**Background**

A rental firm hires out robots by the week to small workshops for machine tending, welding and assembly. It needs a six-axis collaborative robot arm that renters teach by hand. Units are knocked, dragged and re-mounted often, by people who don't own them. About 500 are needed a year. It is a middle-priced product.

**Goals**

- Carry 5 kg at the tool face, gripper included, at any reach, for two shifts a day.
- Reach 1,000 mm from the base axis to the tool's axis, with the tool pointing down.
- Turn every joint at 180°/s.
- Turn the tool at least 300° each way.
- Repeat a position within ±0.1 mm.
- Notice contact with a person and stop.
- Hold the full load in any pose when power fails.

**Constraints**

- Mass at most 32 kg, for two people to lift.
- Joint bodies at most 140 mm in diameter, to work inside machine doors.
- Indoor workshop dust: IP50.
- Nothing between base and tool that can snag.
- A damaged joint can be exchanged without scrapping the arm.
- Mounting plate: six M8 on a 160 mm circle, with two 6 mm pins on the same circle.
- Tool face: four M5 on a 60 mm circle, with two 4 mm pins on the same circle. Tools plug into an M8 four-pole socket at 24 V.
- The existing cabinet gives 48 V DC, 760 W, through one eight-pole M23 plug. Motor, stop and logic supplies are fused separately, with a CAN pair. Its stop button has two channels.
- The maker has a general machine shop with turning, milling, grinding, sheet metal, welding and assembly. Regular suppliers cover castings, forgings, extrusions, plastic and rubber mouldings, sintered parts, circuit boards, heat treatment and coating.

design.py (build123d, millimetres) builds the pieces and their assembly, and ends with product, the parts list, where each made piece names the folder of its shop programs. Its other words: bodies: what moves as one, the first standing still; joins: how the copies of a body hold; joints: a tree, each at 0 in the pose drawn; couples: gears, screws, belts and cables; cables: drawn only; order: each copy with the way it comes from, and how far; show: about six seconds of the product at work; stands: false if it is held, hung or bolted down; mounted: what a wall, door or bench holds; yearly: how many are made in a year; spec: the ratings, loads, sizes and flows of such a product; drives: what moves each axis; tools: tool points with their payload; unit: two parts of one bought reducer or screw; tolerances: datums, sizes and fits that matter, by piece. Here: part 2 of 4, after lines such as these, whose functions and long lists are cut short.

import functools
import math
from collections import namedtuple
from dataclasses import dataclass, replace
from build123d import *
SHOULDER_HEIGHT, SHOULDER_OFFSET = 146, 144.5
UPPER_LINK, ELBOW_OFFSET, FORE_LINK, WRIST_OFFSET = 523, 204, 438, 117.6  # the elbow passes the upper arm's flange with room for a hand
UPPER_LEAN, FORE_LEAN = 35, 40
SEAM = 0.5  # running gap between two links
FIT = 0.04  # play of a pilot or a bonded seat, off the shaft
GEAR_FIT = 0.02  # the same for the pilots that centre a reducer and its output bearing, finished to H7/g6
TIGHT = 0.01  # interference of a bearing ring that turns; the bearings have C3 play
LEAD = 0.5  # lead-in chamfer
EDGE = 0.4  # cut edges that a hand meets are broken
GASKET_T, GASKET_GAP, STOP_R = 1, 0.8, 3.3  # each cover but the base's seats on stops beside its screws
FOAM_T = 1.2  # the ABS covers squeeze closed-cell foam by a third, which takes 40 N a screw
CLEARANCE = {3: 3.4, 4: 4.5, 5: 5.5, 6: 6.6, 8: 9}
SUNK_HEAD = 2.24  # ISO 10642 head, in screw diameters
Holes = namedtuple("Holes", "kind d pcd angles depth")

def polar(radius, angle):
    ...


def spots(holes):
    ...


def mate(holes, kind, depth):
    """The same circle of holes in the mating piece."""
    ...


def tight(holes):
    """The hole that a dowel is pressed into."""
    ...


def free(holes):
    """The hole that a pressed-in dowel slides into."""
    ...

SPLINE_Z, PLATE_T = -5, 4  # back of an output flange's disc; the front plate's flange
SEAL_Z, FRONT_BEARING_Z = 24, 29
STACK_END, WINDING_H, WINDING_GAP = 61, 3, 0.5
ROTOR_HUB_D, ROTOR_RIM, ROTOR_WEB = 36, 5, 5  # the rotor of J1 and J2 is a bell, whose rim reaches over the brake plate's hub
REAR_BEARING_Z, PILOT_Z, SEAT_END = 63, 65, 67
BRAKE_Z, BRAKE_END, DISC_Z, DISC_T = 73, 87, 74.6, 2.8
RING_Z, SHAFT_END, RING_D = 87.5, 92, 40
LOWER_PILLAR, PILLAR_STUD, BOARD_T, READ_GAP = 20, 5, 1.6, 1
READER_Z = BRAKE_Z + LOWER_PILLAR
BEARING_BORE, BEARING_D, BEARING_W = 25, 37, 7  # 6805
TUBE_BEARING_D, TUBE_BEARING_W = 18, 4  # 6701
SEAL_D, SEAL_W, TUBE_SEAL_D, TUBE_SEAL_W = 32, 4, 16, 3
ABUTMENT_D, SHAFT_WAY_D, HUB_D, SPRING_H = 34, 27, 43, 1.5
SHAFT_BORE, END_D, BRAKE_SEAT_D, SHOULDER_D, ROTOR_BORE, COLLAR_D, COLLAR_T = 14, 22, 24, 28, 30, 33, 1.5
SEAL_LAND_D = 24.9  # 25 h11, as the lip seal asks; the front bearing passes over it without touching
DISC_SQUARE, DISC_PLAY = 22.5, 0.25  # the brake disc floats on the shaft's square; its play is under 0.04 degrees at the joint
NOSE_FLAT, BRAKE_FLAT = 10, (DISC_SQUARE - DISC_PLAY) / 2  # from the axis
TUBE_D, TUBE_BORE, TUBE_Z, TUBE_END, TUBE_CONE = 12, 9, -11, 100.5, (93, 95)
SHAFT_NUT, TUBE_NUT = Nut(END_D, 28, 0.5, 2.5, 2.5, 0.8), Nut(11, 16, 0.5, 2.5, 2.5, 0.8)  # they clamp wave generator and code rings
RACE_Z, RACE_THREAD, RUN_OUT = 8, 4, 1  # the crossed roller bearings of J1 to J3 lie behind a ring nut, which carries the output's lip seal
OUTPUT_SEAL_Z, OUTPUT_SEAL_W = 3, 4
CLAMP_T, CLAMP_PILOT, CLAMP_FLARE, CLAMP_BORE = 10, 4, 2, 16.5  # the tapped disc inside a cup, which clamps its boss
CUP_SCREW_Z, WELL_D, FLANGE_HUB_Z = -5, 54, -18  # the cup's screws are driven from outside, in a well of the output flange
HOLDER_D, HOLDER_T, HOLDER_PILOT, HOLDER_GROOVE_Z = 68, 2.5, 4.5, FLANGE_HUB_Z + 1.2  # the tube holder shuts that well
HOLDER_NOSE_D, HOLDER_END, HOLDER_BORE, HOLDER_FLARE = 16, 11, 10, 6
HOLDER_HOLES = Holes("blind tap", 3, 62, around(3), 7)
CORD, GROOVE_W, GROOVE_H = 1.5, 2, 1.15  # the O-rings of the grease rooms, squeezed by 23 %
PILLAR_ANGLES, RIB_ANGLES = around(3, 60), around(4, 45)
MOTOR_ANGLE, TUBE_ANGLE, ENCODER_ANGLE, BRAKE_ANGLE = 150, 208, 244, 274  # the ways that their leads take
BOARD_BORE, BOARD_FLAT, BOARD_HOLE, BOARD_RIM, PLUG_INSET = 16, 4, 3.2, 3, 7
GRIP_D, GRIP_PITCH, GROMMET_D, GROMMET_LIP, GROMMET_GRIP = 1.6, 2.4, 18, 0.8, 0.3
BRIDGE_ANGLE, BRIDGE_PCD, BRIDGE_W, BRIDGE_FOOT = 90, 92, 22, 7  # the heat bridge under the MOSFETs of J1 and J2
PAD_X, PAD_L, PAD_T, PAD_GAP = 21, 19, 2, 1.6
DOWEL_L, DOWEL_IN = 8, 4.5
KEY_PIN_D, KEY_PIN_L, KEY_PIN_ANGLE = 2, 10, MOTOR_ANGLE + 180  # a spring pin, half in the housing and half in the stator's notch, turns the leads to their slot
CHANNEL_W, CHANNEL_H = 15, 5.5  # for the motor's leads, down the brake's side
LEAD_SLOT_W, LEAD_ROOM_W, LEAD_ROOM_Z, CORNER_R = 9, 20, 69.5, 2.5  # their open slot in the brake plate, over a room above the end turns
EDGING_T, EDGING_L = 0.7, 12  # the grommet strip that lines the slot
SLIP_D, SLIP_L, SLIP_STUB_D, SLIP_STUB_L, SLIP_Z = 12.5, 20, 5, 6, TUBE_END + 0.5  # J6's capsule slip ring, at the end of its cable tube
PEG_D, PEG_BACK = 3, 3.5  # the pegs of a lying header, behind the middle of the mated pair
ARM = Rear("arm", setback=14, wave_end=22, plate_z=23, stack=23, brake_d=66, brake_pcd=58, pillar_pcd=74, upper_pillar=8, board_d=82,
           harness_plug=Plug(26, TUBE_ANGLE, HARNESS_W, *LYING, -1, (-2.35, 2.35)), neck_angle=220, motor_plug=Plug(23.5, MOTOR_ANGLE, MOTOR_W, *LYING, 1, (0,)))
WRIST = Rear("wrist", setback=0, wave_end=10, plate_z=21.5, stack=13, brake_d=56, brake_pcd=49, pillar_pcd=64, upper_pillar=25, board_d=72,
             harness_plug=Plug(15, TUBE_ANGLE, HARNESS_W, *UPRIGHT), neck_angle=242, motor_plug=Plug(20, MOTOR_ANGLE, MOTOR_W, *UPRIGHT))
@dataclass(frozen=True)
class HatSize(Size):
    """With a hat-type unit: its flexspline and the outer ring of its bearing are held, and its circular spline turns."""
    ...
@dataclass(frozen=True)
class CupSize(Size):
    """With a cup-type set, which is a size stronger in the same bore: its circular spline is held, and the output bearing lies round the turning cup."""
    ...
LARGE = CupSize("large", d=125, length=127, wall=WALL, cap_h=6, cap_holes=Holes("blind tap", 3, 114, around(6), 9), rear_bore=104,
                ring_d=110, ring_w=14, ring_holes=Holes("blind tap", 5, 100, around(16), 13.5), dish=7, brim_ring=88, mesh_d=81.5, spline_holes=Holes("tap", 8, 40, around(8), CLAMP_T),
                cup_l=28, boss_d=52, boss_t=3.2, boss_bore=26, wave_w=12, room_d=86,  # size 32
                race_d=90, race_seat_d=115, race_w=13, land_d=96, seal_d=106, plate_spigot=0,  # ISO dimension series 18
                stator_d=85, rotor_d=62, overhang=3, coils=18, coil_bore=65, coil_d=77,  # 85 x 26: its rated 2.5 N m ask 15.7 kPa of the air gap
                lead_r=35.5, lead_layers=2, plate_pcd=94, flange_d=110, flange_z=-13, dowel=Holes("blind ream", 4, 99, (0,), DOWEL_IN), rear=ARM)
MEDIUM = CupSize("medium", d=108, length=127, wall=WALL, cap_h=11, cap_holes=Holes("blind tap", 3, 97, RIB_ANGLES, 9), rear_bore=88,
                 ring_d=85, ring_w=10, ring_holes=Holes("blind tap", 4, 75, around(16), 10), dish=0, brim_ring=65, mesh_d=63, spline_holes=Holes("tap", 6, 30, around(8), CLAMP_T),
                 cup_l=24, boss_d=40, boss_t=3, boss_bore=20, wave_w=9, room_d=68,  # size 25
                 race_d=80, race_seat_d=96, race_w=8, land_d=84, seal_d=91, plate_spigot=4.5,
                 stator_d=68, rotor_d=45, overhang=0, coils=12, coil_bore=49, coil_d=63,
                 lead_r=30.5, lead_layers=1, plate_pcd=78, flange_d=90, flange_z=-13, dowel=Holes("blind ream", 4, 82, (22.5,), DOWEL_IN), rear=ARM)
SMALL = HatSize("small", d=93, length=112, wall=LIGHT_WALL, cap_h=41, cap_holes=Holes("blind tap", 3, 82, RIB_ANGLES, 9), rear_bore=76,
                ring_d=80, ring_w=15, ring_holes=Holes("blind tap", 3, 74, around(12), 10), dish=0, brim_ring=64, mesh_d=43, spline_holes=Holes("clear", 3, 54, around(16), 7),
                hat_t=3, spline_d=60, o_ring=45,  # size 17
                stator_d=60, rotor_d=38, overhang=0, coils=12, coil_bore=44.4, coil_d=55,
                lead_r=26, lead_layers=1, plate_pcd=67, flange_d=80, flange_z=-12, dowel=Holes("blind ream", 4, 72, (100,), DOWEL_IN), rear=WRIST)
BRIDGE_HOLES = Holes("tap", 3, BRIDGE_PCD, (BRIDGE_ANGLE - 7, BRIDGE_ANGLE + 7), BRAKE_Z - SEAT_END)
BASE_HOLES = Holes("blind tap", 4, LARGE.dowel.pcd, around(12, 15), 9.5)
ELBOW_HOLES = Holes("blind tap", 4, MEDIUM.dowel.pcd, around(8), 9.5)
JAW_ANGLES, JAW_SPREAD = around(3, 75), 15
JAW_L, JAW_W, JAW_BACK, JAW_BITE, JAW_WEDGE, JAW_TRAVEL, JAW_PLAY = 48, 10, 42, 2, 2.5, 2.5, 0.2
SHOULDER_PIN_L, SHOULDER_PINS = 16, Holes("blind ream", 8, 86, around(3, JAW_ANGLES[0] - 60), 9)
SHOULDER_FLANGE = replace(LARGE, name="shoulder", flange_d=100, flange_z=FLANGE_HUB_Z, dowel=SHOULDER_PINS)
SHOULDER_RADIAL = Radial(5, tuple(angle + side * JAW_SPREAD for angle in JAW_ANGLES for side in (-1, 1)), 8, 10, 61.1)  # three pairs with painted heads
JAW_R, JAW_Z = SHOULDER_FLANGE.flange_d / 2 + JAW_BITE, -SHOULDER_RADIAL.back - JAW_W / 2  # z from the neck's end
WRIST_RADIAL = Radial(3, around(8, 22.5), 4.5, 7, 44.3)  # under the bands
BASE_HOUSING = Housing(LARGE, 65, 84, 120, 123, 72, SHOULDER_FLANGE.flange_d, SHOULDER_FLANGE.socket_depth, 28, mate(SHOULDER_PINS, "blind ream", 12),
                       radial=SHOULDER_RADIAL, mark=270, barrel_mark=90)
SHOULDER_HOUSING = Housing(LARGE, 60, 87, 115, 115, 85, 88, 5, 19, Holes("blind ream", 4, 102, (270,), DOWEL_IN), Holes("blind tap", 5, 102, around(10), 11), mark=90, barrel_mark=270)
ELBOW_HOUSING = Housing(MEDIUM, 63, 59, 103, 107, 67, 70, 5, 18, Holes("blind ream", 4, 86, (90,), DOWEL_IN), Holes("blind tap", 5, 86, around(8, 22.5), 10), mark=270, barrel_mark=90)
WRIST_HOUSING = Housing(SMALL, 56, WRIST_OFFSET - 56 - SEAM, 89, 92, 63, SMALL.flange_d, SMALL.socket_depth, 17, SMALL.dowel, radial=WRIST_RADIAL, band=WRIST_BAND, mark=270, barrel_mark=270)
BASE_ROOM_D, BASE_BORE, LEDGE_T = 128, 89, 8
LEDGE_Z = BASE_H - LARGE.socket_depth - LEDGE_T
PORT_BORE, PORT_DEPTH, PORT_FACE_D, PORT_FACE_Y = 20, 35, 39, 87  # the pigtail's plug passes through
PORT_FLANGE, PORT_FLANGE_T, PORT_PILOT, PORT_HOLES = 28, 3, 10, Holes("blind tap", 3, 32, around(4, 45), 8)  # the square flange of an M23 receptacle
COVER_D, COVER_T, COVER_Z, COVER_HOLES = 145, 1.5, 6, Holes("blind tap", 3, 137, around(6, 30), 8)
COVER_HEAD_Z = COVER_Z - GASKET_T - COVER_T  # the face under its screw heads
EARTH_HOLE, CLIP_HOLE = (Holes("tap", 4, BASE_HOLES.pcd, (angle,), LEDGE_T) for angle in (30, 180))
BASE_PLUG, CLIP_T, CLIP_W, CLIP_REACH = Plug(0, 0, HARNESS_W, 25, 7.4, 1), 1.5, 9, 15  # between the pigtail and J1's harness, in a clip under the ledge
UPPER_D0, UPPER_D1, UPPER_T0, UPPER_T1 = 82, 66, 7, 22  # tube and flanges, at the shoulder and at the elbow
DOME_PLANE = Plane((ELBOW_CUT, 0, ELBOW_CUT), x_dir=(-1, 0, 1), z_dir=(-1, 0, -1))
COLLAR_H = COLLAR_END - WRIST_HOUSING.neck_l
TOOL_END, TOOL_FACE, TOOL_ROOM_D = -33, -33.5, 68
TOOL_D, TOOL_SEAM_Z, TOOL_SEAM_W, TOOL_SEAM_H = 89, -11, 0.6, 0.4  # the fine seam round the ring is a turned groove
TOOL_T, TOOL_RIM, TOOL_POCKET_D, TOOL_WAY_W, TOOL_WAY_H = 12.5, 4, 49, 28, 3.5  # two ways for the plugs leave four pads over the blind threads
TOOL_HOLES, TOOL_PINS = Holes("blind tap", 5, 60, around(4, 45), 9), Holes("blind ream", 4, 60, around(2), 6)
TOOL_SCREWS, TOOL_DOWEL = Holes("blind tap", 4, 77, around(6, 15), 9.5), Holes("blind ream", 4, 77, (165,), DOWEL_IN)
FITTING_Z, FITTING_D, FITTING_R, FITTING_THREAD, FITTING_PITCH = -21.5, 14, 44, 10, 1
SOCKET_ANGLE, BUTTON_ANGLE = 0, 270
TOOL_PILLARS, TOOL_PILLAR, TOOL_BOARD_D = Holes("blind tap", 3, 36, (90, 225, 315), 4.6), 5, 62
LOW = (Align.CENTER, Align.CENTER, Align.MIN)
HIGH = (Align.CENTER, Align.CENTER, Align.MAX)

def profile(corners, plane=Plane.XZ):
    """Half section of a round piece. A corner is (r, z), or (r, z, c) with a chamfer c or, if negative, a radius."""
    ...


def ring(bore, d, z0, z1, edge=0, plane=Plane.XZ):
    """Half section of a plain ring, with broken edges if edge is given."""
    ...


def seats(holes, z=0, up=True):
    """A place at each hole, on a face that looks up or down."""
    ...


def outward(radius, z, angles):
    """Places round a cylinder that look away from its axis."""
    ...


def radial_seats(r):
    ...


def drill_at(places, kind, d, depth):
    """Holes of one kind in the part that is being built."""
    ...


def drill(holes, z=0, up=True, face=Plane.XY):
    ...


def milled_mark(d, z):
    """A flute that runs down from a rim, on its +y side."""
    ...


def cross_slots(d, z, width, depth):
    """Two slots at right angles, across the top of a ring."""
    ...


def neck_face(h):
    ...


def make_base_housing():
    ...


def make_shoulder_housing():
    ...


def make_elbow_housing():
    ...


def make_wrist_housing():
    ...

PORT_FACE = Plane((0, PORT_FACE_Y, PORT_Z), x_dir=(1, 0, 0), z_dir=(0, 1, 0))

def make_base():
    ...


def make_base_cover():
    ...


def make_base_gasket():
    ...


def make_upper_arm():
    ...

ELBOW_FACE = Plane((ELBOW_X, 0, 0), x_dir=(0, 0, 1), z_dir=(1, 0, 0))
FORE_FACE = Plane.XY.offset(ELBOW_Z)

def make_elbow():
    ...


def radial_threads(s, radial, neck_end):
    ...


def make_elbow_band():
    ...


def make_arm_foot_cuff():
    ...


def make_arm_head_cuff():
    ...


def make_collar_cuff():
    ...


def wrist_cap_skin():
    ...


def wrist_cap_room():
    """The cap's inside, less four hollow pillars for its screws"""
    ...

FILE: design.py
def make_cap_small():
    with BuildPart() as part:
        add(wrist_cap_skin())
        add(wrist_cap_room(), mode=Mode.SUBTRACT)
    return part.part


def gasket(s, land, hole_r, thickness=GASKET_T):
    with BuildPart() as part:
        with BuildSketch():
            Circle(s.d / 2 - 0.3)
            Circle(s.cap_holes.pcd / 2 - land, mode=Mode.SUBTRACT)
            with Locations(*spots(s.cap_holes)):
                Circle(hole_r, mode=Mode.SUBTRACT)
        extrude(amount=thickness)
    return part.part


def make_gasket_large():
    return gasket(LARGE, STOP_R - 0.1, CLEARANCE[3] / 2)


def make_gasket_medium():
    return gasket(MEDIUM, STOP_R - 0.1, CLEARANCE[3] / 2)


def make_gasket_small():
    return gasket(SMALL, STOP_R + 1.5, STOP_R + 0.1, FOAM_T)


# ================================================================ turned pieces of the joints
def spline_side(s):
    """From the skirt that centres on the circular spline down to the tube's mouth."""
    return [(s.spline_d / 2, -SEAM, LEAD), (s.spline_d / 2, SPLINE_Z), (TUBE_D / 2, SPLINE_Z, LEAD), (TUBE_D / 2, TUBE_Z), (TUBE_BORE / 2, TUBE_Z)]


def ring_groove(bore, z):
    revolve(ring(bore + CORD - GROOVE_W, bore + CORD + GROOVE_W, z, z + GROOVE_H), Axis.Z, mode=Mode.SUBTRACT)


def rim_groove(d, z):
    """For an O-ring that seals in a bore of d."""
    revolve(ring(d - 2 * GROOVE_H, d, z, z + GROOVE_W), Axis.Z, mode=Mode.SUBTRACT)


def spline_holes_and_groove(s):
    ring_groove(s.o_ring, SPLINE_Z - GROOVE_H)
    drill(s.spline_holes, SPLINE_Z)


def cup_side(s):
    """Land for the lip seal, seat and thread for the output bearing, the room for the cup, the clamp's pilot, and the well of the cup's screws."""
    land_r, seat_r, end, hub_r = s.land_d / 2, (s.race_d - GEAR_FIT) / 2, s.race_end + s.inner_nut.height, HOLDER_D / 2
    hub = [(hub_r, FLANGE_HUB_Z, 0.3), (hub_r, s.flange_z, -1)] if FLANGE_HUB_Z < s.flange_z else []
    return [(land_r, -SEAM), (land_r, RACE_Z, 0.3), (seat_r, RACE_Z), (seat_r, end, LEAD), (s.room_d / 2, end, 0.3), (s.room_d / 2, s.boss_z, -2),
            (s.boss_bore / 2, s.boss_z, LEAD), (s.boss_bore / 2, CUP_SCREW_Z), (WELL_D / 2, CUP_SCREW_Z), (WELL_D / 2, FLANGE_HUB_Z, 0.8), *hub]


def flange_section(s):
    r = (s.flange_d - FIT) / 2
    return [(r, s.flange_z, LEAD), (r, -SEAM, LEAD), *(cup_side(s) if isinstance(s, CupSize) else [*spline_side(s), (TUBE_BORE / 2, s.flange_z, LEAD)])]


def output_flange(s, axial, radial):
    with BuildPart() as part:
        revolve(profile(flange_section(s)), Axis.Z)
        if isinstance(s, CupSize):
            drill(mate(s.spline_holes, "clear", s.boss_z - CUP_SCREW_Z), s.boss_z)
            drill(HOLDER_HOLES, FLANGE_HUB_Z, up=False)
        else:
            spline_holes_and_groove(s)
        drill(tight(s.dowel), s.flange_z, up=False)
        if axial:
            drill(axial, s.flange_z, up=False)
        if radial:
            radial_threads(s, radial, -SEAM)
    return part.part


def make_output_flange_large():
    return output_flange(LARGE, BASE_HOLES, None)


JAW_POCKETS = outward(JAW_BACK - JAW_TRAVEL, JAW_Z - SEAM + (JAW_W + JAW_PLAY) / 2, JAW_ANGLES)  # their floors


def make_output_flange_shoulder():
    with BuildPart() as part:
        add(output_flange(SHOULDER_FLANGE, None, None))
        with BuildSketch(*JAW_POCKETS):
            SlotCenterToCenter(JAW_L, JAW_W + JAW_PLAY, rotation=90)
        extrude(amount=JAW_R - JAW_BACK + JAW_TRAVEL, mode=Mode.SUBTRACT)
    return part.part


JAW_THREADS = outward(JAW_R, -SHOULDER_RADIAL.back, (-JAW_SPREAD, JAW_SPREAD))


def make_shoulder_jaw():
    """Its origin is the middle of the neck's end."""
    with BuildPart() as part:
        revolve(profile([(0, JAW_Z), (JAW_R, JAW_Z), (JAW_R, JAW_Z + JAW_W, JAW_WEDGE), (0, JAW_Z + JAW_W)], Plane.YZ), Axis.Z)
        with Locations((JAW_BACK, 0, JAW_Z)):
            Box(JAW_R, JAW_L, JAW_W, align=(Align.MIN, Align.CENTER, Align.MIN), mode=Mode.INTERSECT)
        drill_at(JAW_THREADS, "tap", SHOULDER_RADIAL.d, SHOULDER_RADIAL.depth)
    return part.part


def make_output_flange_medium():
    return output_flange(MEDIUM, ELBOW_HOLES, None)


def make_output_flange_small():
    return output_flange(SMALL, None, WRIST_RADIAL)


def cup_clamp_section(s):
    """Its pilot centres the flexspline on the output flange. It bears on the boss alone, and leaves the diaphragm free."""
    pilot_r, front, seat, r = (s.boss_bore - GEAR_FIT) / 2, s.boss_z - CLAMP_PILOT, s.boss_z + s.boss_t, s.boss_d / 2 + CLAMP_FLARE
    return [(CLAMP_BORE / 2, front, 0.3), (pilot_r, front, LEAD), (pilot_r, seat), (s.boss_d / 2, seat, -LEAD), (r, seat + CLAMP_FLARE), (r, s.clamp_z, 0.3), (CLAMP_BORE / 2, s.clamp_z, 0.3)]


def cup_clamp(s):
    with BuildPart() as part:
        revolve(profile(cup_clamp_section(s)), Axis.Z)
        drill(s.spline_holes, s.clamp_z)
    return part.part


def make_cup_clamp_large():
    return cup_clamp(LARGE)


def make_cup_clamp_medium():
    return cup_clamp(MEDIUM)


def tube_holder_section():
    """Brim, pilot, and the nose that reaches through the cup's clamp to the cable tube; the wires leave by a flared mouth."""
    front, back, pilot_r, floor = FLANGE_HUB_Z - HOLDER_T, FLANGE_HUB_Z + HOLDER_PILOT, (WELL_D - GEAR_FIT) / 2, TUBE_Z + ARM.setback
    return [(HOLDER_BORE / 2, front, HOLDER_FLARE), (HOLDER_D / 2, front, 0.3), (HOLDER_D / 2, FLANGE_HUB_Z), (pilot_r, FLANGE_HUB_Z), (pilot_r, back, LEAD), (HOLDER_NOSE_D / 2, back, -1),
            (HOLDER_NOSE_D / 2, HOLDER_END, LEAD), (TUBE_D / 2, HOLDER_END, LEAD), (TUBE_D / 2, floor), (HOLDER_BORE / 2, floor)]


def make_tube_holder():
    with BuildPart() as part:
        revolve(profile(tube_holder_section()), Axis.Z)
        rim_groove(WELL_D, HOLDER_GROOVE_Z)
        drill(mate(HOLDER_HOLES, "clear", HOLDER_T), FLANGE_HUB_Z)
    return part.part


def nut_section(n):
    """z = 0 is the face that bears."""
    land_r = n.land / 2 if n.land else n.d / 2 - 0.6 * n.pitch
    return [(n.bore / 2, 0), (land_r, 0), (n.d / 2, 0.6 * n.pitch), (n.d / 2, n.height), (n.bore / 2, n.height)]


def ring_nut(n):
    with BuildPart() as part:
        revolve(profile(nut_section(n)), Axis.Z)
        cross_slots(n.d, n.height, n.slot_w, n.slot_h)
    return part.part


NUT_THREAD_Z = RACE_Z - RACE_THREAD + 0.3


def seal_nut_section(s):
    """z = 0 bears on the output bearing. Outside: the O-ring's seat, a land and the thread; inside: the lip seal's seat and its shoulder."""
    n, nose_r, land_r, floor = s.outer_nut, s.race_seat_d / 2 - GROOVE_H, s.race_seat_d / 2, RACE_Z - OUTPUT_SEAL_Z
    return [(s.seal_d / 2, 0, 0.3), (nose_r, 0), (nose_r, GROOVE_W), (land_r, GROOVE_W), (land_r, NUT_THREAD_Z - n.pitch), (n.d / 2, NUT_THREAD_Z), (n.d / 2, n.height),
            (n.bore / 2, n.height), (n.bore / 2, floor), (s.seal_d / 2, floor)]


def seal_nut(s):
    n = s.outer_nut
    with BuildPart() as part:
        revolve(profile(seal_nut_section(s)), Axis.Z)
        cross_slots(n.d, n.height, n.slot_w, n.slot_h)
    return part.part


def make_outer_race_nut_large():
    return seal_nut(LARGE)


def make_outer_race_nut_medium():
    return seal_nut(MEDIUM)


def make_inner_race_nut_large():
    return ring_nut(LARGE.inner_nut)


def make_inner_race_nut_medium():
    return ring_nut(MEDIUM.inner_nut)


def make_shaft_nut():
    return ring_nut(SHAFT_NUT)


def make_tube_nut():
    return ring_nut(TUBE_NUT)


def front_plate_section(s):
    r, hub_r, front, back, end = (s.ring_d - GEAR_FIT) / 2, HUB_D / 2, s.rear.plate_z, s.plate_z + PLATE_T, FRONT_BEARING_Z + BEARING_W
    nose, spigot_r, rise = [(hub_r, front, LEAD), (hub_r, s.plate_z, -1)] if s.dish else [], s.stator_d / 2 - FIT, s.plate_spigot if isinstance(s, CupSize) else 0
    spigot = [(spigot_r, back), (spigot_r, back + rise, LEAD)] if rise else []
    return [(SHAFT_WAY_D / 2, front), *nose, (r, s.plate_z, 0.3), (r, back, LEAD), *spigot, (hub_r, back + rise, -1), (hub_r, end, LEAD),
            (BEARING_D / 2, end, LEAD), (BEARING_D / 2, FRONT_BEARING_Z), (ABUTMENT_D / 2, FRONT_BEARING_Z), (SEAL_D / 2, SEAL_Z + SEAL_W),
            (SEAL_D / 2, SEAL_Z), (SHAFT_WAY_D / 2, SEAL_Z)]


def front_plate_holes(s):
    return [mate(s.ring_holes, "clear", PLATE_T), *([tight(mate(s.plate_dowel, "ream", PLATE_T))] if isinstance(s, CupSize) else [])]


def front_plate(s):
    with BuildPart() as part:
        revolve(profile(front_plate_section(s)), Axis.Z)
        if isinstance(s, HatSize):  # the hat's brim shuts the grease in
            ring_groove(s.brim_ring, s.plate_z)
        elif s.plate_spigot:  # a cup set's grease reaches the plate's rim and screws, so the O-ring lies between those and the stator
            rim_groove(s.stator_d, s.brim_groove_z)
        else:
            ring_groove(s.brim_ring, s.brim_groove_z)
        for holes in front_plate_holes(s):
            drill(holes, s.plate_z, up=False)
    return part.part


def make_front_plate_large():
    return front_plate(LARGE)


def make_front_plate_medium():
    return front_plate(MEDIUM)


def make_front_plate_small():
    return front_plate(SMALL)


def brake_plate_section(s):
    pilot_r, floor = (s.lip_d - FIT) / 2, REAR_BEARING_Z + BEARING_W + SPRING_H
    return [(SEAL_D / 2, floor), (BEARING_D / 2, floor), (BEARING_D / 2, REAR_BEARING_Z, LEAD), (HUB_D / 2, REAR_BEARING_Z, LEAD), (HUB_D / 2, PILOT_Z),
            (pilot_r, PILOT_Z, LEAD), (pilot_r, SEAT_END), (s.plate_d / 2, SEAT_END, LEAD), (s.plate_d / 2, BRAKE_Z, LEAD), (SEAL_D / 2, BRAKE_Z, LEAD)]


def lead_pockets(s):
    """From the plate's underside, toward the leads: the room over the end turns, the room for the grommet's lip, and the open slot. Each is from, to, width and ceiling."""
    x, past_rim = s.rear.slot_x, s.plate_d / 2 + CORNER_R + 1
    return (x - 1, s.lip_d / 2 + 1.5, LEAD_ROOM_W, LEAD_ROOM_Z), (x - 1, past_rim, LEAD_SLOT_W + 2, LEAD_ROOM_Z), (x, past_rim, LEAD_SLOT_W, BRAKE_Z + LEAD)


def brake_plate(s):
    with BuildPart() as part:
        revolve(profile(brake_plate_section(s)), Axis.Z)
        for holes in (mate(s.plate_holes, "clear", BRAKE_Z - SEAT_END), s.rear.brake_holes, s.rear.pillar_holes):
            drill(holes, BRAKE_Z)
        for x0, x1, width, ceiling in lead_pockets(s):
            with BuildSketch(Plane.XY.offset(PILOT_Z)):
                with PolarLocations((x0 + x1) / 2, 1, MOTOR_ANGLE):
                    RectangleRounded(x1 - x0, width, CORNER_R)
            extrude(amount=ceiling - PILOT_Z, mode=Mode.SUBTRACT)
        if s.overhang:  # the end turns lie in a groove inside the pilot
            revolve(ring(*s.coil_room, PILOT_Z, PILOT_Z + s.overhang), Axis.Z, mode=Mode.SUBTRACT)
        if s is LARGE:
            drill(BRIDGE_HOLES, BRAKE_Z)
    return part.part


def make_brake_plate_large():
    return brake_plate(LARGE)


def make_brake_plate_medium():
    return brake_plate(MEDIUM)


def make_brake_plate_small():
    return brake_plate(SMALL)


JOURNALS = ((FRONT_BEARING_Z, FRONT_BEARING_Z + BEARING_W), (REAR_BEARING_Z, REAR_BEARING_Z + BEARING_W + 1))


def shaft_section(rear, grinding=0):
    """Threaded nose, seal land, front journal, collar, rotor seat, rear journal, brake seat, threaded encoder seat."""
    end_r, journal_r, rotor_r, brake_r = (END_D - GEAR_FIT) / 2, (BEARING_BORE + TIGHT) / 2 + grinding, (ROTOR_BORE - FIT) / 2, (BRAKE_SEAT_D - 2 * FIT) / 2
    (_, front_end), (_, rear_end) = JOURNALS
    land_r, seat_r, seat_z, nose = SEAL_LAND_D / 2 + grinding, (TUBE_BEARING_D - TIGHT) / 2, SHAFT_END - TUBE_BEARING_W, rear.nose_z
    return [(SHAFT_BORE / 2, rear.tube_seal_z + TUBE_SEAL_W), (TUBE_SEAL_D / 2, rear.tube_seal_z + TUBE_SEAL_W), (TUBE_SEAL_D / 2, nose, 0.3), (end_r, nose, 0.3), (end_r, rear.wave_end),
            (land_r, rear.wave_end, 0.3), (land_r, FRONT_BEARING_Z - LEAD), (journal_r, FRONT_BEARING_Z), (journal_r, front_end), (SHOULDER_D / 2, front_end),
            (SHOULDER_D / 2, rear.stack_z - COLLAR_T), (COLLAR_D / 2, rear.stack_z - COLLAR_T), (COLLAR_D / 2, rear.stack_z), (rotor_r, rear.stack_z), (rotor_r, STACK_END),
            (SHOULDER_D / 2, STACK_END + 1), (SHOULDER_D / 2, REAR_BEARING_Z), (journal_r, REAR_BEARING_Z), (journal_r, rear_end - LEAD), (brake_r, rear_end + LEAD),
            (brake_r, RING_Z), (end_r, RING_Z), (end_r, SHAFT_END, 0.3), (seat_r, SHAFT_END, 0.3), (seat_r, seat_z), (TUBE_SEAL_D / 2, seat_z), (SHAFT_BORE / 2, seat_z - 1)]


def motor_shaft(rear):
    with BuildPart() as part:
        revolve(profile(shaft_section(rear)), Axis.Z)
        for count, height, z0, z1 in ((1, NOSE_FLAT, rear.nose_z, rear.wave_end), (4, BRAKE_FLAT, BRAKE_Z, RING_Z)):  # a flat for the wave generator, a square for the brake disc
            with Locations((0, 0, z0)), PolarLocations(height, count):
                Box(5, COLLAR_D, z1 - z0, align=(Align.MIN, Align.CENTER, Align.MIN), mode=Mode.SUBTRACT)
    return part.part


def make_motor_shaft_arm():
    return motor_shaft(ARM)


def make_motor_shaft_wrist():
    return motor_shaft(WRIST)


TUBE_LAND = (WRIST.tube_seal_z - 3, ARM.tube_seal_z + TUBE_SEAL_W + 2)  # hardened and plunge ground, under the seal of either shaft


def tube_section(grinding=0):
    """Nowhere wider than the seal's land. The cone leads the seal's lip on, and centres the output code ring."""
    nose_r, body_r, end_r, (cone_z, cone_end) = (TUBE_D - FIT) / 2, (TUBE_D + TIGHT) / 2 + grinding, (TUBE_NUT.bore - GEAR_FIT) / 2, TUBE_CONE
    return [(TUBE_BORE / 2, TUBE_Z, 0.2), (nose_r, TUBE_Z, 0.3), (nose_r, SPLINE_Z), (body_r, TUBE_LAND[0]), (body_r, cone_z - 4 * grinding), (end_r, cone_end),
            (end_r, TUBE_END, 0.3), (TUBE_BORE / 2, TUBE_END, 0.2)]


def make_cable_tube():
    with BuildPart() as part:
        revolve(profile(tube_section()), Axis.Z)
    return part.part


BRIDGE_TOP = ARM.board_z - PAD_GAP
BRIDGE_SCREWS = Holes("clear", 3, BRIDGE_PCD, [angle - BRIDGE_ANGLE for angle in BRIDGE_HOLES.angles], BRIDGE_FOOT)


def heat_bridge_section():
    """Foot on the brake plate, web beside the brake, and shelf under the board."""
    web, back, toe = ARM.brake_d / 2 + 1.5, PAD_X + PAD_L + 1, LARGE.plate_d / 2 - 1
    return [(web, BRAKE_Z), (toe, BRAKE_Z), (toe, BRAKE_Z + BRIDGE_FOOT), (back, BRAKE_Z + BRIDGE_FOOT), (back, BRIDGE_TOP), (PAD_X, BRIDGE_TOP),
            (PAD_X, BRIDGE_TOP - 5), (web, BRIDGE_TOP - 5)]


def make_heat_bridge():
    with BuildPart() as part:
        extrude(profile(heat_bridge_section()), BRIDGE_W / 2, both=True)
        drill(BRIDGE_SCREWS, BRAKE_Z, up=False)
    return part.part


def drive_board(rear):
    with BuildPart() as part:
        with BuildSketch():
            Circle(rear.board_d / 2)
            with Locations((0, 0), (rear.neck_plug.x, 0)):  # for the grommets; a harness plug passes through
                Circle(BOARD_BORE / 2, mode=Mode.SUBTRACT)
            with PolarLocations(rear.board_d / 2, 1, MOTOR_ANGLE):  # the flat that the motor's leads pass
                Rectangle(2 * BOARD_FLAT, rear.board_d, mode=Mode.SUBTRACT)
            with Locations(*spots(rear.pillar_holes)):
                Circle(BOARD_HOLE / 2, mode=Mode.SUBTRACT)
            for p in rear.plugs:
                for y in p.pegs:
                    with Locations(toward(p) * Pos(p.r - p.entry * PEG_BACK, y)):
                        Circle(PEG_D / 2, mode=Mode.SUBTRACT)
        extrude(amount=BOARD_T)
    return part.part


def grommet_body():
    revolve(ring(0, GROMMET_D, -GROMMET_LIP, BOARD_T + GROMMET_LIP, 0.3), Axis.Z)
    revolve(ring(BOARD_BORE + GROMMET_GRIP, GROMMET_D + 1, 0, BOARD_T), Axis.Z, mode=Mode.SUBTRACT)


def make_board_grommet():
    """Each wire is squeezed in a hole of its own, so that twist and pull end here, short of the plug."""
    with BuildPart() as part:
        grommet_body()
        with GridLocations(GRIP_PITCH, GRIP_PITCH, 2, 3):
            Hole(GRIP_D / 2)
    return part.part


def make_drive_board_arm():
    return drive_board(ARM)


def make_drive_board_wrist():
    return drive_board(WRIST)


# ================================================================ tool end
TOOL_FLOOR = TOOL_FACE + TOOL_RIM


def tool_ring_section():
    """The ring is J6's output flange as well."""
    return [(TUBE_BORE / 2, SMALL.flange_z, LEAD), (TOOL_ROOM_D / 2, SMALL.flange_z, -1), (TOOL_ROOM_D / 2, TOOL_FLOOR, LEAD), (TOOL_D / 2 + 0.2, TOOL_FLOOR),
            (TOOL_D / 2 + 0.2, TOOL_END, EDGE), (SMALL.d / 2, TOOL_END, -1), (SMALL.d / 2, -SEAM, 0.3), *spline_side(SMALL)]


def make_tool_ring():
    fittings = outward(FITTING_R, FITTING_Z, (SOCKET_ANGLE, BUTTON_ANGLE))
    with BuildPart() as part:
        revolve(profile(tool_ring_section()), Axis.Z)
        revolve(ring(SMALL.d - 2 * TOOL_SEAM_H, SMALL.d + 1, TOOL_SEAM_Z, TOOL_SEAM_Z + TOOL_SEAM_W), Axis.Z, mode=Mode.SUBTRACT)
        milled_mark(SMALL.d, -SEAM)
        spline_holes_and_groove(SMALL)
        drill(TOOL_SCREWS, TOOL_FLOOR, up=False)
        drill(tight(TOOL_DOWEL), TOOL_FLOOR, up=False)
        drill(TOOL_PILLARS, SMALL.flange_z, up=False)
        with Locations(*fittings):
            Cylinder(FITTING_D / 2, 5, align=LOW, mode=Mode.SUBTRACT)
        drill_at(fittings, "tap", FITTING_THREAD, 12)
    return part.part

def tool_flange_section():
    spigot_r = (TOOL_ROOM_D - FIT) / 2
    return [(0, TOOL_FACE), (TOOL_D / 2, TOOL_FACE, LEAD), (TOOL_D / 2, TOOL_FLOOR, 0.3), (spigot_r, TOOL_FLOOR), (spigot_r, TOOL_FACE + TOOL_T, LEAD),
            (TOOL_POCKET_D / 2, TOOL_FACE + TOOL_T), (TOOL_POCKET_D / 2, TOOL_FLOOR, -1), (0, TOOL_FLOOR)]


def make_tool_flange():
    with BuildPart() as part:
        revolve(profile(tool_flange_section()), Axis.Z)
        cross_slots(TOOL_ROOM_D, TOOL_FACE + TOOL_T, TOOL_WAY_W, TOOL_WAY_H)
        for holes in (TOOL_HOLES, TOOL_PINS, mate(TOOL_SCREWS, "sunk", TOOL_RIM), free(mate(TOOL_DOWEL, "ream", TOOL_RIM))):
            drill(holes, TOOL_FACE, up=False)
    return part.part


def make_tool_board():
    with BuildPart() as part:
        with BuildSketch():
            Circle(TOOL_BOARD_D / 2)
            Circle(BOARD_BORE / 2, mode=Mode.SUBTRACT)
            with Locations(*[(x, -y) for x, y in spots(TOOL_PILLARS)]):
                Circle(BOARD_HOLE / 2, mode=Mode.SUBTRACT)
        extrude(amount=BOARD_T)
    return part.part


# ================================================================ bought units, to their catalogue sizes
RACE_GAP = 0.04  # drawn between the parts of a unit that run on each other


def make_stator(s):
    bore_r, yoke_r, first_slot = s.rotor_d / 2 + 0.5, s.coil_d / 2, 180 / s.coils
    with BuildPart() as part:
        revolve(ring(2 * bore_r, s.stator_d - FIT, s.rear.stack_z, s.motor_end, 0.3), Axis.Z)
        with BuildSketch(Plane.XY.offset(s.rear.stack_z - WINDING_H)):  # the coils
            Circle(yoke_r)
            Circle(s.coil_bore / 2, mode=Mode.SUBTRACT)
            with PolarLocations(yoke_r, s.coils, first_slot):
                Rectangle(yoke_r, 1.2, mode=Mode.SUBTRACT)
        extrude(amount=s.stack + 2 * WINDING_H)
        with Locations((0, 0, s.rear.stack_z)), PolarLocations(bore_r, s.coils, first_slot):
            Box(3, 1.2, s.stack, align=LOW, mode=Mode.SUBTRACT)
        drill_at(seats(s.key_pin, s.motor_end), "plain", KEY_PIN_D + 0.2, s.stack)  # the notch of the laminations, opposite the leads
    return part.part


def make_rotor(s):
    with BuildPart() as part:
        revolve(ring(ROTOR_BORE, s.rotor_d, s.rear.stack_z, s.motor_end, 0.4), Axis.Z)
        if s.overhang:
            hub_r, rim_r, web_z = ROTOR_HUB_D / 2, s.rotor_d / 2 - ROTOR_RIM, s.rear.stack_z + ROTOR_WEB
            revolve(profile([(0, STACK_END), (hub_r, STACK_END), (hub_r, web_z, -1), (rim_r, web_z, -1), (rim_r, s.motor_end), (0, s.motor_end)]), Axis.Z, mode=Mode.SUBTRACT)
        with Locations((0, 0, s.rear.stack_z)), PolarLocations(s.rotor_d / 2, s.coils + 2):  # the gaps between the magnets, which are two more than the coils
            Box(4, 1.2, s.stack, align=LOW, mode=Mode.SUBTRACT)
    return part.part


def raceway(s, grow):
    r, middle = s.spline_d / 2 + grow, s.ring_z + s.ring_w / 2
    return [(r, middle - 3), (r + 3, middle), (r, middle + 3)]


def make_output_bearing_outer(s):
    z0, z1, r = s.ring_z, s.ring_z + s.ring_w, (s.ring_d - GEAR_FIT) / 2
    with BuildPart() as part:
        revolve(profile([(s.spline_d / 2 + RACE_GAP, z0, LEAD), *raceway(s, RACE_GAP), (s.spline_d / 2 + RACE_GAP, z1), (r, z1), (r, z0)]), Axis.Z)
        drill(mate(s.ring_holes, "clear", s.ring_w), z1)
    return part.part


DUST_RING_D = 67  # inside the reducer's screw heads


def make_dust_ring(s):
    """As squeezed between the output flange, which it turns with, and the outer ring of the bearing."""
    with BuildPart() as part:
        revolve(ring(s.spline_d, DUST_RING_D, -SEAM, s.ring_z), Axis.Z)
    return part.part


SPLINE_THREAD = 11


def make_output_bearing_inner(s):
    z0, z1, r = s.ring_z, s.ring_z + s.ring_w - 1, s.mesh_d / 2 + 1.5
    with BuildPart() as part:
        revolve(profile([(s.spline_d / 2, z0), *raceway(s, 0), (s.spline_d / 2, z1), (r, z1), (r, z0)]), Axis.Z)
        drill(mate(s.spline_holes, "tap", SPLINE_THREAD), z0, up=False)
    return part.part


def make_circular_spline(s):
    with BuildPart() as part:
        revolve(ring(s.mesh_d + 2 * RACE_GAP, s.spline_d - FIT, SPLINE_Z, s.ring_z, 0.4), Axis.Z)
        drill(mate(s.spline_holes, "clear", s.ring_z - SPLINE_Z), s.ring_z)
    return part.part


FLEX_WALL = 0.7


def make_flexspline(s):
    r, brim_r, rim_r = s.mesh_d / 2, s.ring_holes.pcd / 2 - 5.5, (s.ring_d - GEAR_FIT) / 2
    with BuildPart() as part:
        revolve(profile([(r - FLEX_WALL, SPLINE_Z + 1), (r, SPLINE_Z + 1), (r, s.gear_end - 1.5), (brim_r, s.gear_end - 1.5), (brim_r, s.gear_end - s.hat_t),
                         (rim_r, s.gear_end - s.hat_t), (rim_r, s.gear_end, 0.3), (brim_r, s.gear_end), (brim_r, s.gear_end - 0.8), (r - FLEX_WALL, s.gear_end - 0.8)]), Axis.Z)
        drill(mate(s.ring_holes, "clear", s.hat_t), s.gear_end)
    return part.part


def flat_bore(d, count, flat, z0, z1):
    """A bore with flats."""
    with BuildSketch(Plane.XY.offset(z0)) as bore:
        Circle(d / 2)
        with PolarLocations(flat, count):
            Rectangle(d, d, align=(Align.MIN, Align.CENTER), mode=Mode.SUBTRACT)
    extrude(bore.sketch, z1 - z0, mode=Mode.SUBTRACT)


def make_wave_generator(s):
    r, front, end = s.mesh_d / 2 - FLEX_WALL - RACE_GAP, s.rear.wave_z, s.rear.wave_end
    recess = [(HUB_D / 2 + 1.5, end + s.dish), (HUB_D / 2 + 1.5, end)] if s.dish else []  # round the front plate's hub
    z0, back = (end + s.dish - s.wave_w, [(r, end + s.dish, LEAD), *recess]) if isinstance(s, CupSize) else (SPLINE_Z + 1.5, [(r, s.ring_z, LEAD), (15, s.ring_z), (15, end)])
    with BuildPart() as part:
        revolve(profile([(0, front), (15.5, front), (15.5, z0), (r - 3.5, z0), (r - 3.5, z0 + 1), (r - 1, z0 + 1), (r - 1, z0), (r, z0, LEAD), *back,
                         (END_D / 2 + 0.4, end), (END_D / 2 - 1.6, end - 2), (0, end - 2)]), Axis.Z)
        flat_bore(END_D, 1, NOSE_FLAT + FIT / 2, front, end)
    return part.part


def make_cup_spline(s):
    """The circular spline of a cup-type set."""
    with BuildPart() as part:
        revolve(ring(s.mesh_d + 2 * RACE_GAP, s.ring_d - GEAR_FIT, s.ring_z, s.gear_end, 0.3), Axis.Z)
        drill(mate(s.ring_holes, "clear", s.ring_w), s.gear_end)
    return part.part


def make_cup(s):
    """The flexspline of a cup-type set: boss, diaphragm and toothed sleeve."""
    r, floor, end = s.mesh_d / 2, s.boss_z + s.boss_t, s.rear.wave_end + s.dish + s.rear.setback
    with BuildPart() as part:
        revolve(profile([(s.boss_bore / 2, s.boss_z), (s.boss_d / 2, s.boss_z), (s.boss_d / 2, floor - FLEX_WALL), (r, floor - FLEX_WALL, -1), (r, end), (r - FLEX_WALL, end),
                         (r - FLEX_WALL, floor), (s.boss_bore / 2, floor, 0.4)]), Axis.Z)
        drill(mate(s.spline_holes, "clear", s.boss_t), floor)
    return part.part


def make_race(s, outer):
    r, middle, seat_r = (s.race_d + s.race_seat_d) / 4 + RACE_GAP * outer, RACE_Z + s.race_w / 2, (s.race_seat_d if outer else s.race_d) / 2
    with BuildPart() as part:
        revolve(profile([(seat_r, RACE_Z, LEAD), (r, RACE_Z), (r, middle - 2), (r + 2, middle), (r, middle + 2), (r, s.race_end), (seat_r, s.race_end, LEAD)]), Axis.Z)
    return part.part


def make_bearing_ring(bore, d, width, outer):
    part_d = bore + 0.32 * (d - bore)
    with BuildPart() as part:
        revolve(ring(part_d + 2 * RACE_GAP, d, 0, width, 0.3) if outer else ring(bore, part_d, 0, width, 0.25), Axis.Z)
        with Locations((0, 0, width / 2)):  # the balls' track
            Torus((bore + d) / 4, 0.15 * (d - bore) - RACE_GAP * outer, mode=Mode.ADD if outer else Mode.SUBTRACT)
    return part.part


def make_lip_seal(bore, d, width):
    r0, r1, land = bore / 2, d / 2, (d - bore) / 6
    with BuildPart() as part:
        revolve(profile([(r0, 0.3), (r0 + land, 0.3), (r0 + 1.2 * land, width - 1), (r1 - land, width - 1), (r1 - land, 0), (r1, 0, 0.3), (r1, width, 0.3),
                         (r0 + 0.4, width), (r0, 1.3)]), Axis.Z)
    return part.part


def make_o_ring(bore):
    with BuildPart() as part:
        Torus((bore + CORD) / 2, CORD / 2)
    return part.part


def make_wave_spring():
    """Its 250 N outdo the wave generator's thrust of 165 N."""
    with BuildPart() as part:
        revolve(ring(BEARING_D - 4, BEARING_D - 0.6, -0.2, SPRING_H), Axis.Z)
    return part.part


def make_brake(rear):
    """Counter plate, spacers, sprung armature and coil body in one unit; its nose centres in the brake plate."""
    r, disc_r, way_r = rear.brake_d / 2, rear.brake_pcd / 2 - 3, SHAFT_WAY_D / 2
    z0, z1 = DISC_Z - 0.1, DISC_Z + DISC_T + 0.1
    with BuildPart() as part:
        revolve(profile([(way_r, BRAKE_Z - 1.5), (SEAL_D / 2 - 0.05, BRAKE_Z - 1.5, 0.3), (SEAL_D / 2 - 0.05, BRAKE_Z), (r, BRAKE_Z), (r, z0), (r - 1, z0), (r - 1, z1), (r, z1),
                         (r, BRAKE_END), (way_r, BRAKE_END), (way_r, z1), (disc_r, z1), (disc_r, z0), (way_r, z0)]), Axis.Z)
        with Locations(*seats(rear.brake_holes, BRAKE_END)):
            CounterBoreHole(CLEARANCE[3] / 2, 2.9, 3, BRAKE_END - BRAKE_Z)
        with Locations((0, 0, BRAKE_Z)), PolarLocations(r, 1, MOTOR_ANGLE):  # channel for the motor's leads
            Box(2 * CHANNEL_H, CHANNEL_W, BRAKE_END - BRAKE_Z, align=LOW, mode=Mode.SUBTRACT)
    return part.part


def make_brake_disc(rear):
    with BuildPart() as part:
        revolve(ring(0, rear.brake_pcd - 7, DISC_Z, DISC_Z + DISC_T), Axis.Z)
        flat_bore(BRAKE_SEAT_D, 4, DISC_SQUARE / 2, DISC_Z, DISC_Z + DISC_T)
    return part.part


RING_NUT_Z, TUBE_NUT_Z = SHAFT_END - SHAFT_NUT.height, TUBE_END - TUBE_NUT.height


def make_motor_ring():
    with BuildPart() as part:
        revolve(ring(END_D, RING_D, RING_Z, SHAFT_END, 0.3), Axis.Z)
        drill_at([Pos(0, 0, SHAFT_END)], "plain", SHAFT_NUT.d + 1, SHAFT_NUT.height)
    return part.part


def make_output_ring():
    r0, r1, z0, (cone_z, cone_end) = (TUBE_D + TIGHT) / 2, (TUBE_NUT.bore - GEAR_FIT) / 2, READER_Z + BOARD_T + READ_GAP, TUBE_CONE
    with BuildPart() as part:
        revolve(profile([(r0, cone_z), (r0 + 2, cone_z), (r0 + 2, z0), (RING_D / 2, z0), (RING_D / 2, TUBE_NUT_Z), (r1 + 0.2, TUBE_NUT_Z), (r1 + 0.2, cone_end), (r1, cone_end)]), Axis.Z)
    return part.part


def make_encoder_reader(rear):
    with BuildPart() as part:
        with BuildSketch(Plane.XY.offset(READER_Z)):
            Circle(RING_D / 2 + 2)
            with PolarLocations(rear.pillar_pcd / 4, len(PILLAR_ANGLES), PILLAR_ANGLES[0]):
                SlotCenterToCenter(rear.pillar_pcd / 2, 8)
            with PolarLocations(RING_D / 2 + 3, 1, ENCODER_ANGLE):
                Rectangle(12, 14)
            Circle(TUBE_BEARING_D / 2, mode=Mode.SUBTRACT)
            with Locations(*spots(rear.pillar_holes)):
                Circle(BOARD_HOLE / 2, mode=Mode.SUBTRACT)
        extrude(amount=BOARD_T)
        with Locations((0, 0, READER_Z + BOARD_T)), PolarLocations(RING_D / 2 + 6, 1, ENCODER_ANGLE):  # its plug
            Box(6, 12, 3, align=LOW)
    return part.part


SLEEVE_T, SLEEVE_GRIP = 0.4, 0.2


def make_harness_sleeve(s):
    """Keeps the wires off the edges of the cable tube."""
    with BuildPart() as part:
        revolve(ring(TUBE_BORE - 2 * SLEEVE_T, TUBE_BORE + SLEEVE_GRIP, s.flange_z - s.rear.setback - 1.5, TUBE_END + 0.5), Axis.Z)
    return part.part


def make_lead_grommet():
    """A strip of channel, bent round the slot's end, which lies at x = 0."""
    with BuildPart() as part:
        for grow, z0, z1, mode in ((SLEEVE_GRIP / 2, LEAD_ROOM_Z, BRAKE_Z, Mode.ADD), (EDGING_T, LEAD_ROOM_Z - EDGING_T, LEAD_ROOM_Z, Mode.ADD),
                                   (EDGING_T, BRAKE_Z, BRAKE_Z + EDGING_T, Mode.ADD), (-EDGING_T, LEAD_ROOM_Z - EDGING_T, BRAKE_Z + EDGING_T, Mode.SUBTRACT)):
            with BuildSketch(Plane.XY.offset(z0)):
                with Locations((EDGING_L, 0)):
                    RectangleRounded(2 * (EDGING_L + grow), LEAD_SLOT_W + 2 * grow, CORNER_R + grow)
            extrude(amount=z1 - z0, mode=mode)
        split(bisect_by=Plane.YZ.offset(EDGING_L), keep=Keep.BOTTOM)
    return part.part


def make_slip_ring_body():
    with BuildPart() as part:
        revolve(ring(0, SLIP_D, SLIP_Z + SLIP_STUB_L, SLIP_Z + SLIP_STUB_L + SLIP_L, LEAD), Axis.Z)
        revolve(ring(0, SLIP_STUB_D + 2 * RACE_GAP, SLIP_Z, SLIP_Z + SLIP_L + RACE_GAP), Axis.Z, mode=Mode.SUBTRACT)
    return part.part


def make_slip_ring_rotor():
    with BuildPart() as part:
        revolve(ring(0, SLIP_STUB_D, SLIP_Z, SLIP_Z + SLIP_L, 0.3), Axis.Z)
    return part.part


def make_slip_ring_coupling():
    """Turns the rotor with the cable tube, and puts no side load on it."""
    with BuildPart() as part:
        revolve(ring(SLIP_STUB_D - 0.5, TUBE_BORE - 0.5, SLIP_Z - 10, SLIP_Z + SLIP_STUB_L - 1), Axis.Z)
    return part.part


def make_slip_ring_grommet():
    with BuildPart() as part:
        grommet_body()
        Hole((SLIP_D - 0.5) / 2)
    return part.part


def make_gap_pad():
    with BuildPart() as part:
        with Locations((PAD_X + PAD_L / 2, 0, BRIDGE_TOP + PAD_GAP / 2)):
            Box(PAD_L, BRIDGE_W, PAD_T)
    return part.part


def make_plug(p):
    length, thickness = (p.depth, p.height) if p.entry else (p.height, p.depth)
    foot = Plane((-length / 2, 0, thickness / 2), x_dir=(0, 0, 1), z_dir=(1, 0, 0)) if p.entry else Plane.XY
    with BuildPart(foot) as part:
        Box(thickness, p.width, 0.58 * length, align=LOW)
        Box(thickness - 0.8, p.width - 2, length, align=LOW)
        with Locations((thickness / 2, 0, 0.4 * length)):
            Box(1.6, p.width / 4, 0.5 * length, align=LOW)
    return part.part


def make_pillar(length, stud=PILLAR_STUD):
    with BuildPart() as part:
        with BuildSketch():
            RegularPolygon(2.5, 6, major_radius=False)
        extrude(amount=length)
        Cylinder(1.5, stud, align=HIGH)
        drill_at([Pos(0, 0, length)], "tap", 3, pillar_thread(length))
    return part.part


def pillar_thread(length):
    return min(6, length - 1)


SCREW_HEAD = {3: (5.5, 2.5), 4: (7, 3), 5: (8.5, 4), 6: (10, 5), 8: (13, 6)}  # ISO 4762: diameter, key


def key_socket(top, key, depth):
    with BuildSketch(Plane.XY.offset(top)) as hexagon:
        RegularPolygon(key / 2, 6, major_radius=False)
    extrude(hexagon.sketch, -depth, mode=Mode.SUBTRACT)


@functools.cache
def make_cap_screw(d, length):
    head, key = SCREW_HEAD[d]
    with BuildPart() as part:
        revolve(profile([(0, -length), (d / 2, -length, 0.12 * d), (d / 2, 0), (head / 2, 0), (head / 2, d, 0.08 * d), (0, d)]), Axis.Z)
        key_socket(d, key, 0.55 * d)
    return part.part


@functools.cache
def make_sunk_screw(d, length):
    with BuildPart() as part:
        revolve(profile([(0, -length), (d / 2, -length, 0.1 * d), (d / 2, (1 - SUNK_HEAD) * d / 2), (SUNK_HEAD * d / 2, 0), (0, 0)]), Axis.Z)
        key_socket(0, (d + 1) / 2, 0.44 * d)
    return part.part


def make_dowel(d=4, length=DOWEL_L):
    with BuildPart() as part:
        revolve(ring(0, d, 0, length, d / 10), Axis.Z)
    return part.part


def make_stator_pin():
    """As squeezed in its hole, with the slit shut"""
    with BuildPart() as part:
        revolve(ring(0.6 * KEY_PIN_D, KEY_PIN_D + FIT, -KEY_PIN_L, 0, 0.15), Axis.Z)
    return part.part


LUG_T, LOCK_T = 0.8, 0.5


def make_lock_washer():
    with BuildPart() as part:
        revolve(ring(4.3, 8, 0, LOCK_T), Axis.Z)
    return part.part


def make_earth_lug():
    with BuildPart() as part:
        with BuildSketch():
            Circle(4)
            Rectangle(9, 4, align=(Align.MAX, Align.CENTER))
            Circle(2.15, mode=Mode.SUBTRACT)
        extrude(amount=LUG_T)
        with Locations((-11.5, 0, 2)):
            Cylinder(1.9, 7, rotation=(0, 90, 0))
    return part.part


def make_connector_clip():
    """A loop round the base connector, with a tab for its screw."""
    p = BASE_PLUG
    with BuildPart() as part:
        with BuildSketch():
            Circle(CLIP_W / 2 - 0.5)
            Rectangle(CLIP_REACH, CLIP_W - 1, align=(Align.MAX, Align.CENTER))
            Circle(CLEARANCE[CLIP_HOLE.d] / 2, mode=Mode.SUBTRACT)
        extrude(amount=CLIP_T)
        with BuildSketch(Plane.XZ):
            with Locations((-CLIP_REACH, CLIP_T + p.height / 2)):
                RectangleRounded(p.width + 2 * CLIP_T, p.height + 2 * CLIP_T, 1)
                Rectangle(p.width, p.height, mode=Mode.SUBTRACT)
        extrude(amount=CLIP_W / 2, both=True)
    return part.part


def make_receptacle():
    """M23 receptacle: motor rail, 0 V and earth on its power pins; logic rail, stop rail and the CAN pair on its signal pins."""
    with BuildPart() as part:
        with BuildSketch():
            RectangleRounded(PORT_FLANGE, PORT_FLANGE, 3)
        extrude(amount=PORT_FLANGE_T)
        drill(mate(PORT_HOLES, "clear", PORT_FLANGE_T), PORT_FLANGE_T)
        Cylinder(PORT_BORE / 2 - 0.1, PORT_PILOT, align=HIGH)
        Cylinder(11.5, 16, align=LOW)
        drill_at([Pos(0, 0, 16)], "plain", 19, 10)
        with Locations((0, 0, 6)), PolarLocations(5.5, 8):
            Cylinder(1, 8, align=LOW)
    return part.part


FITTING_L = 9.5


def fitting(face_d, face_z):
    revolve(profile([(0, -FITTING_L), (FITTING_THREAD / 2, -FITTING_L, LEAD), (FITTING_THREAD / 2, 0), (FITTING_D / 2 - 0.3, 0), (FITTING_D / 2 - 0.3, 2.8, 0.6),
                     (face_d / 2, 2.8), (face_d / 2, face_z), (0, face_z)]), Axis.Z)


def make_tool_socket():
    """M8 socket with four poles, IEC 61076-2-104."""
    with BuildPart() as part:
        fitting(8, -3)
        with Locations((0, 0, -3)):
            Cylinder(2.75, 5.5, align=LOW)
        drill_at([Pos(*polar(1.7, angle), 2.5) for angle in (20, 160, 235, 305)], "plain", 1, 5)
    return part.part


def make_teach_button():
    with BuildPart() as part:
        fitting(9, 1)
        revolve(profile([(0, 1), (4.2, 1), (4.2, 3.4, -0.8), (0, 3.4)]), Axis.Z)
    return part.part


RIGHT, FRONT, UP = Vector(1, 0, 0), Vector(0, -1, 0), Vector(0, 0, 1)
UPPER_WAY, FORE_WAY = UP.rotate(Axis.X, -UPPER_LEAN), UP.rotate(Axis.X, FORE_LEAN)
AT_J1 = UP * SHOULDER_HEIGHT
AT_J2 = AT_J1 + RIGHT * SHOULDER_OFFSET
AT_J3 = AT_J2 + UPPER_WAY * UPPER_LINK
AT_ELBOW = AT_J3 - RIGHT * ELBOW_OFFSET
AT_J4 = AT_ELBOW + FORE_WAY * FORE_LINK
AT_J5 = AT_J4 + RIGHT * WRIST_OFFSET
AT_J6 = AT_J5 + FRONT * WRIST_OFFSET

# A joint as fitted: its axis toward the cap, the places of its housing and of its output, and the links that they belong to.
Fitted = namedtuple("Fitted", "name housing size axis place out link out_link")


def fitted(name, h, centre, axis, neck_way, out_way, link, out_link):
    origin = centre - axis * h.neck_z
    return Fitted(name, h, h.size, axis, Plane(origin, neck_way, axis).location, Plane(origin, out_way, axis).location, link, out_link)


JOINTS = J1, J2, J3, J4, J5, J6 = (
    fitted("J1", BASE_HOUSING, AT_J1, UP, RIGHT, RIGHT, "shoulder", "base"),
    fitted("J2", SHOULDER_HOUSING, AT_J2, RIGHT, UPPER_WAY, UP, "upper arm", "shoulder"),
    fitted("J3", ELBOW_HOUSING, AT_J3, RIGHT, -UPPER_WAY, FORE_WAY, "upper arm", "forearm"),
    fitted("J4", WRIST_HOUSING, AT_J4, -RIGHT, -FORE_WAY, -FRONT, "forearm", "wrist 1"),
    fitted("J5", WRIST_HOUSING, AT_J5, -FRONT, -RIGHT, UP, "wrist 1", "wrist 2"),
    fitted("J6", WRIST_HOUSING, AT_J6, UP, -FRONT, FRONT, "wrist 2", "tool"))
BIG, MID, ARMS, WRISTS = JOINTS[:2], JOINTS[2:3], JOINTS[:3], JOINTS[3:]


def neck(j):
    return j.place * neck_face(j.housing).location


ON_ELBOW = Plane(AT_ELBOW, RIGHT, FORE_WAY).location
ON_FOREARM, ON_DOME = ON_ELBOW * FORE_FACE.location, ON_ELBOW * DOME_PLANE.location
ON_TOOL_BOARD = J6.out * Location((0, 0, SMALL.flange_z - TOOL_PILLAR), (180, 0, 0))
ON_EARTH, ON_CLIP = (Rot(0, 0, hole.angles[0]) * Location((hole.pcd / 2, 0, LEDGE_Z), (180, 0, 0)) for hole in (EARTH_HOLE, CLIP_HOLE))
ON_BASE_PLUG = ON_CLIP * Location((-CLIP_REACH, (BASE_PLUG.depth - CLIP_W - 1) / 2, CLIP_T), 90)


def fixed(joints, piece, places=(Location(),)):
    """Copies in the housings of these joints."""
    return [j.place * place * piece for j in joints for place in places]


def output(joints, piece, places=(Location(),)):
    """Copies on the outputs of these joints."""
    return [j.out * place * piece for j in joints for place in places]


def stack(j):
    return j.place * Pos(0, 0, j.size.rear.setback)


def board_of(j):
    return stack(j) * Pos(0, 0, j.size.rear.board_z)


def stacked(joints, piece, places=(Location(),)):
    """Copies in the drive stacks of these joints."""
    return [stack(j) * place * piece for j in joints for place in places]


def at(z, up=True):
    return [Location((0, 0, z), (0 if up else 180, 0, 0))]


def toward(p):
    """On a board's underside, at the point that a plug is measured from, with x toward the plug."""
    return Location((p.x, 0, 0), p.angle)


def on_board(p):
    return toward(p) * Location((p.r, 0, BOARD_T), 180 if p.entry < 0 else 0)


def plugs(joints, p):
    plug = make_plug(p)
    return [board_of(j) * on_board(p) * plug for j in joints]


def dowel_seat(holes, z):
    """For a dowel that is pressed home in a face that looks down."""
    return seats(holes, z + DOWEL_IN - DOWEL_L)[0]


if __name__ == "__main__":
    dowel, shoulder_pin, jaw = make_dowel(), make_dowel(SHOULDER_PINS.d, SHOULDER_PIN_L), make_shoulder_jaw()
    grommet, shaft_nut, tube_seal = make_board_grommet(), make_shaft_nut(), make_lip_seal(TUBE_D, TUBE_SEAL_D, TUBE_SEAL_W)
    assembly = Compound(children=[
        Location() * make_base(),  # Base-1
        Pos(0, 0, COVER_Z - GASKET_T) * make_base_gasket(),  # Base gasket-1
        Pos(0, 0, COVER_HEAD_Z) * make_base_cover(),  # Base cover-1
        *[place * make_cap_screw(3, 8) for place in seats(COVER_HOLES, COVER_HEAD_Z, up=False)],  # Cover screw
        *[place * make_cap_screw(4, 16) for place in seats(BASE_HOLES, LEDGE_Z, up=False)],  # Base screw
        PORT_FACE.location * make_receptacle(),  # Receptacle-1
        *[PORT_FACE.location * place * make_cap_screw(3, 10) for place in seats(PORT_HOLES, PORT_FLANGE_T)],  # Receptacle screw
        ON_BASE_PLUG * make_plug(BASE_PLUG),  # Base connector-1
        ON_CLIP * make_connector_clip(),  # Connector clip-1
        ON_CLIP * Pos(0, 0, CLIP_T) * make_cap_screw(4, 8),  # Clip screw-1
        ON_EARTH * make_earth_lug(),  # Earth lug-1
        ON_EARTH * Pos(0, 0, LUG_T) * make_lock_washer(),  # Lock washer-1
        ON_EARTH * Pos(0, 0, LUG_T + LOCK_T) * make_cap_screw(4, 8),  # Earth screw-1
        J1.place * make_base_housing(),  # Base housing-1
        J2.place * make_shoulder_housing(),  # Shoulder housing-1
        J3.place * make_elbow_housing(),  # Elbow housing-1
        *fixed(WRISTS, make_wrist_housing()),  # Wrist housing
        *[neck(J1) * place * make_sunk_screw(5, 16) for place in radial_seats(SHOULDER_RADIAL)],  # Shoulder screw
        *[neck(J1) * Rot(0, 0, angle) * jaw for angle in JAW_ANGLES],  # Shoulder jaw
        *output([J2], shoulder_pin, seats(SHOULDER_PINS, SHOULDER_FLANGE.flange_z + SHOULDER_PINS.depth - SHOULDER_PIN_L)),  # Shoulder pin
        neck(J2) * make_upper_arm(),  # Upper arm-1
        *[neck(J2) * place * make_cap_screw(5, 16) for place in seats(SHOULDER_HOUSING.holes, UPPER_T0)],  # Arm foot screw
        *[neck(J3) * place * make_cap_screw(5, 30) for place in seats(ELBOW_HOUSING.holes, UPPER_T1)],  # Arm head screw
        *[neck(j) * dowel_seat(j.housing.dowel, 0) * dowel for j in (J2, J3)],  # Arm dowel
        neck(J2) * Pos(0, 0, UPPER_T0) * make_arm_foot_cuff(),  # Arm foot cuff-1
        neck(J3) * Pos(0, 0, UPPER_T1) * make_arm_head_cuff(),  # Arm head cuff-1
        neck(J4) * Pos(0, 0, COLLAR_H) * make_collar_cuff(),  # Collar cuff-1
        ON_ELBOW * make_elbow(),  # Elbow-1
        ON_ELBOW * ELBOW_FACE.location * make_elbow_band(),  # Elbow band-1
        *output(MID, make_cap_screw(4, 16), seats(ELBOW_HOLES, MEDIUM.flange_z - LEDGE_T, up=False)),  # Elbow screw
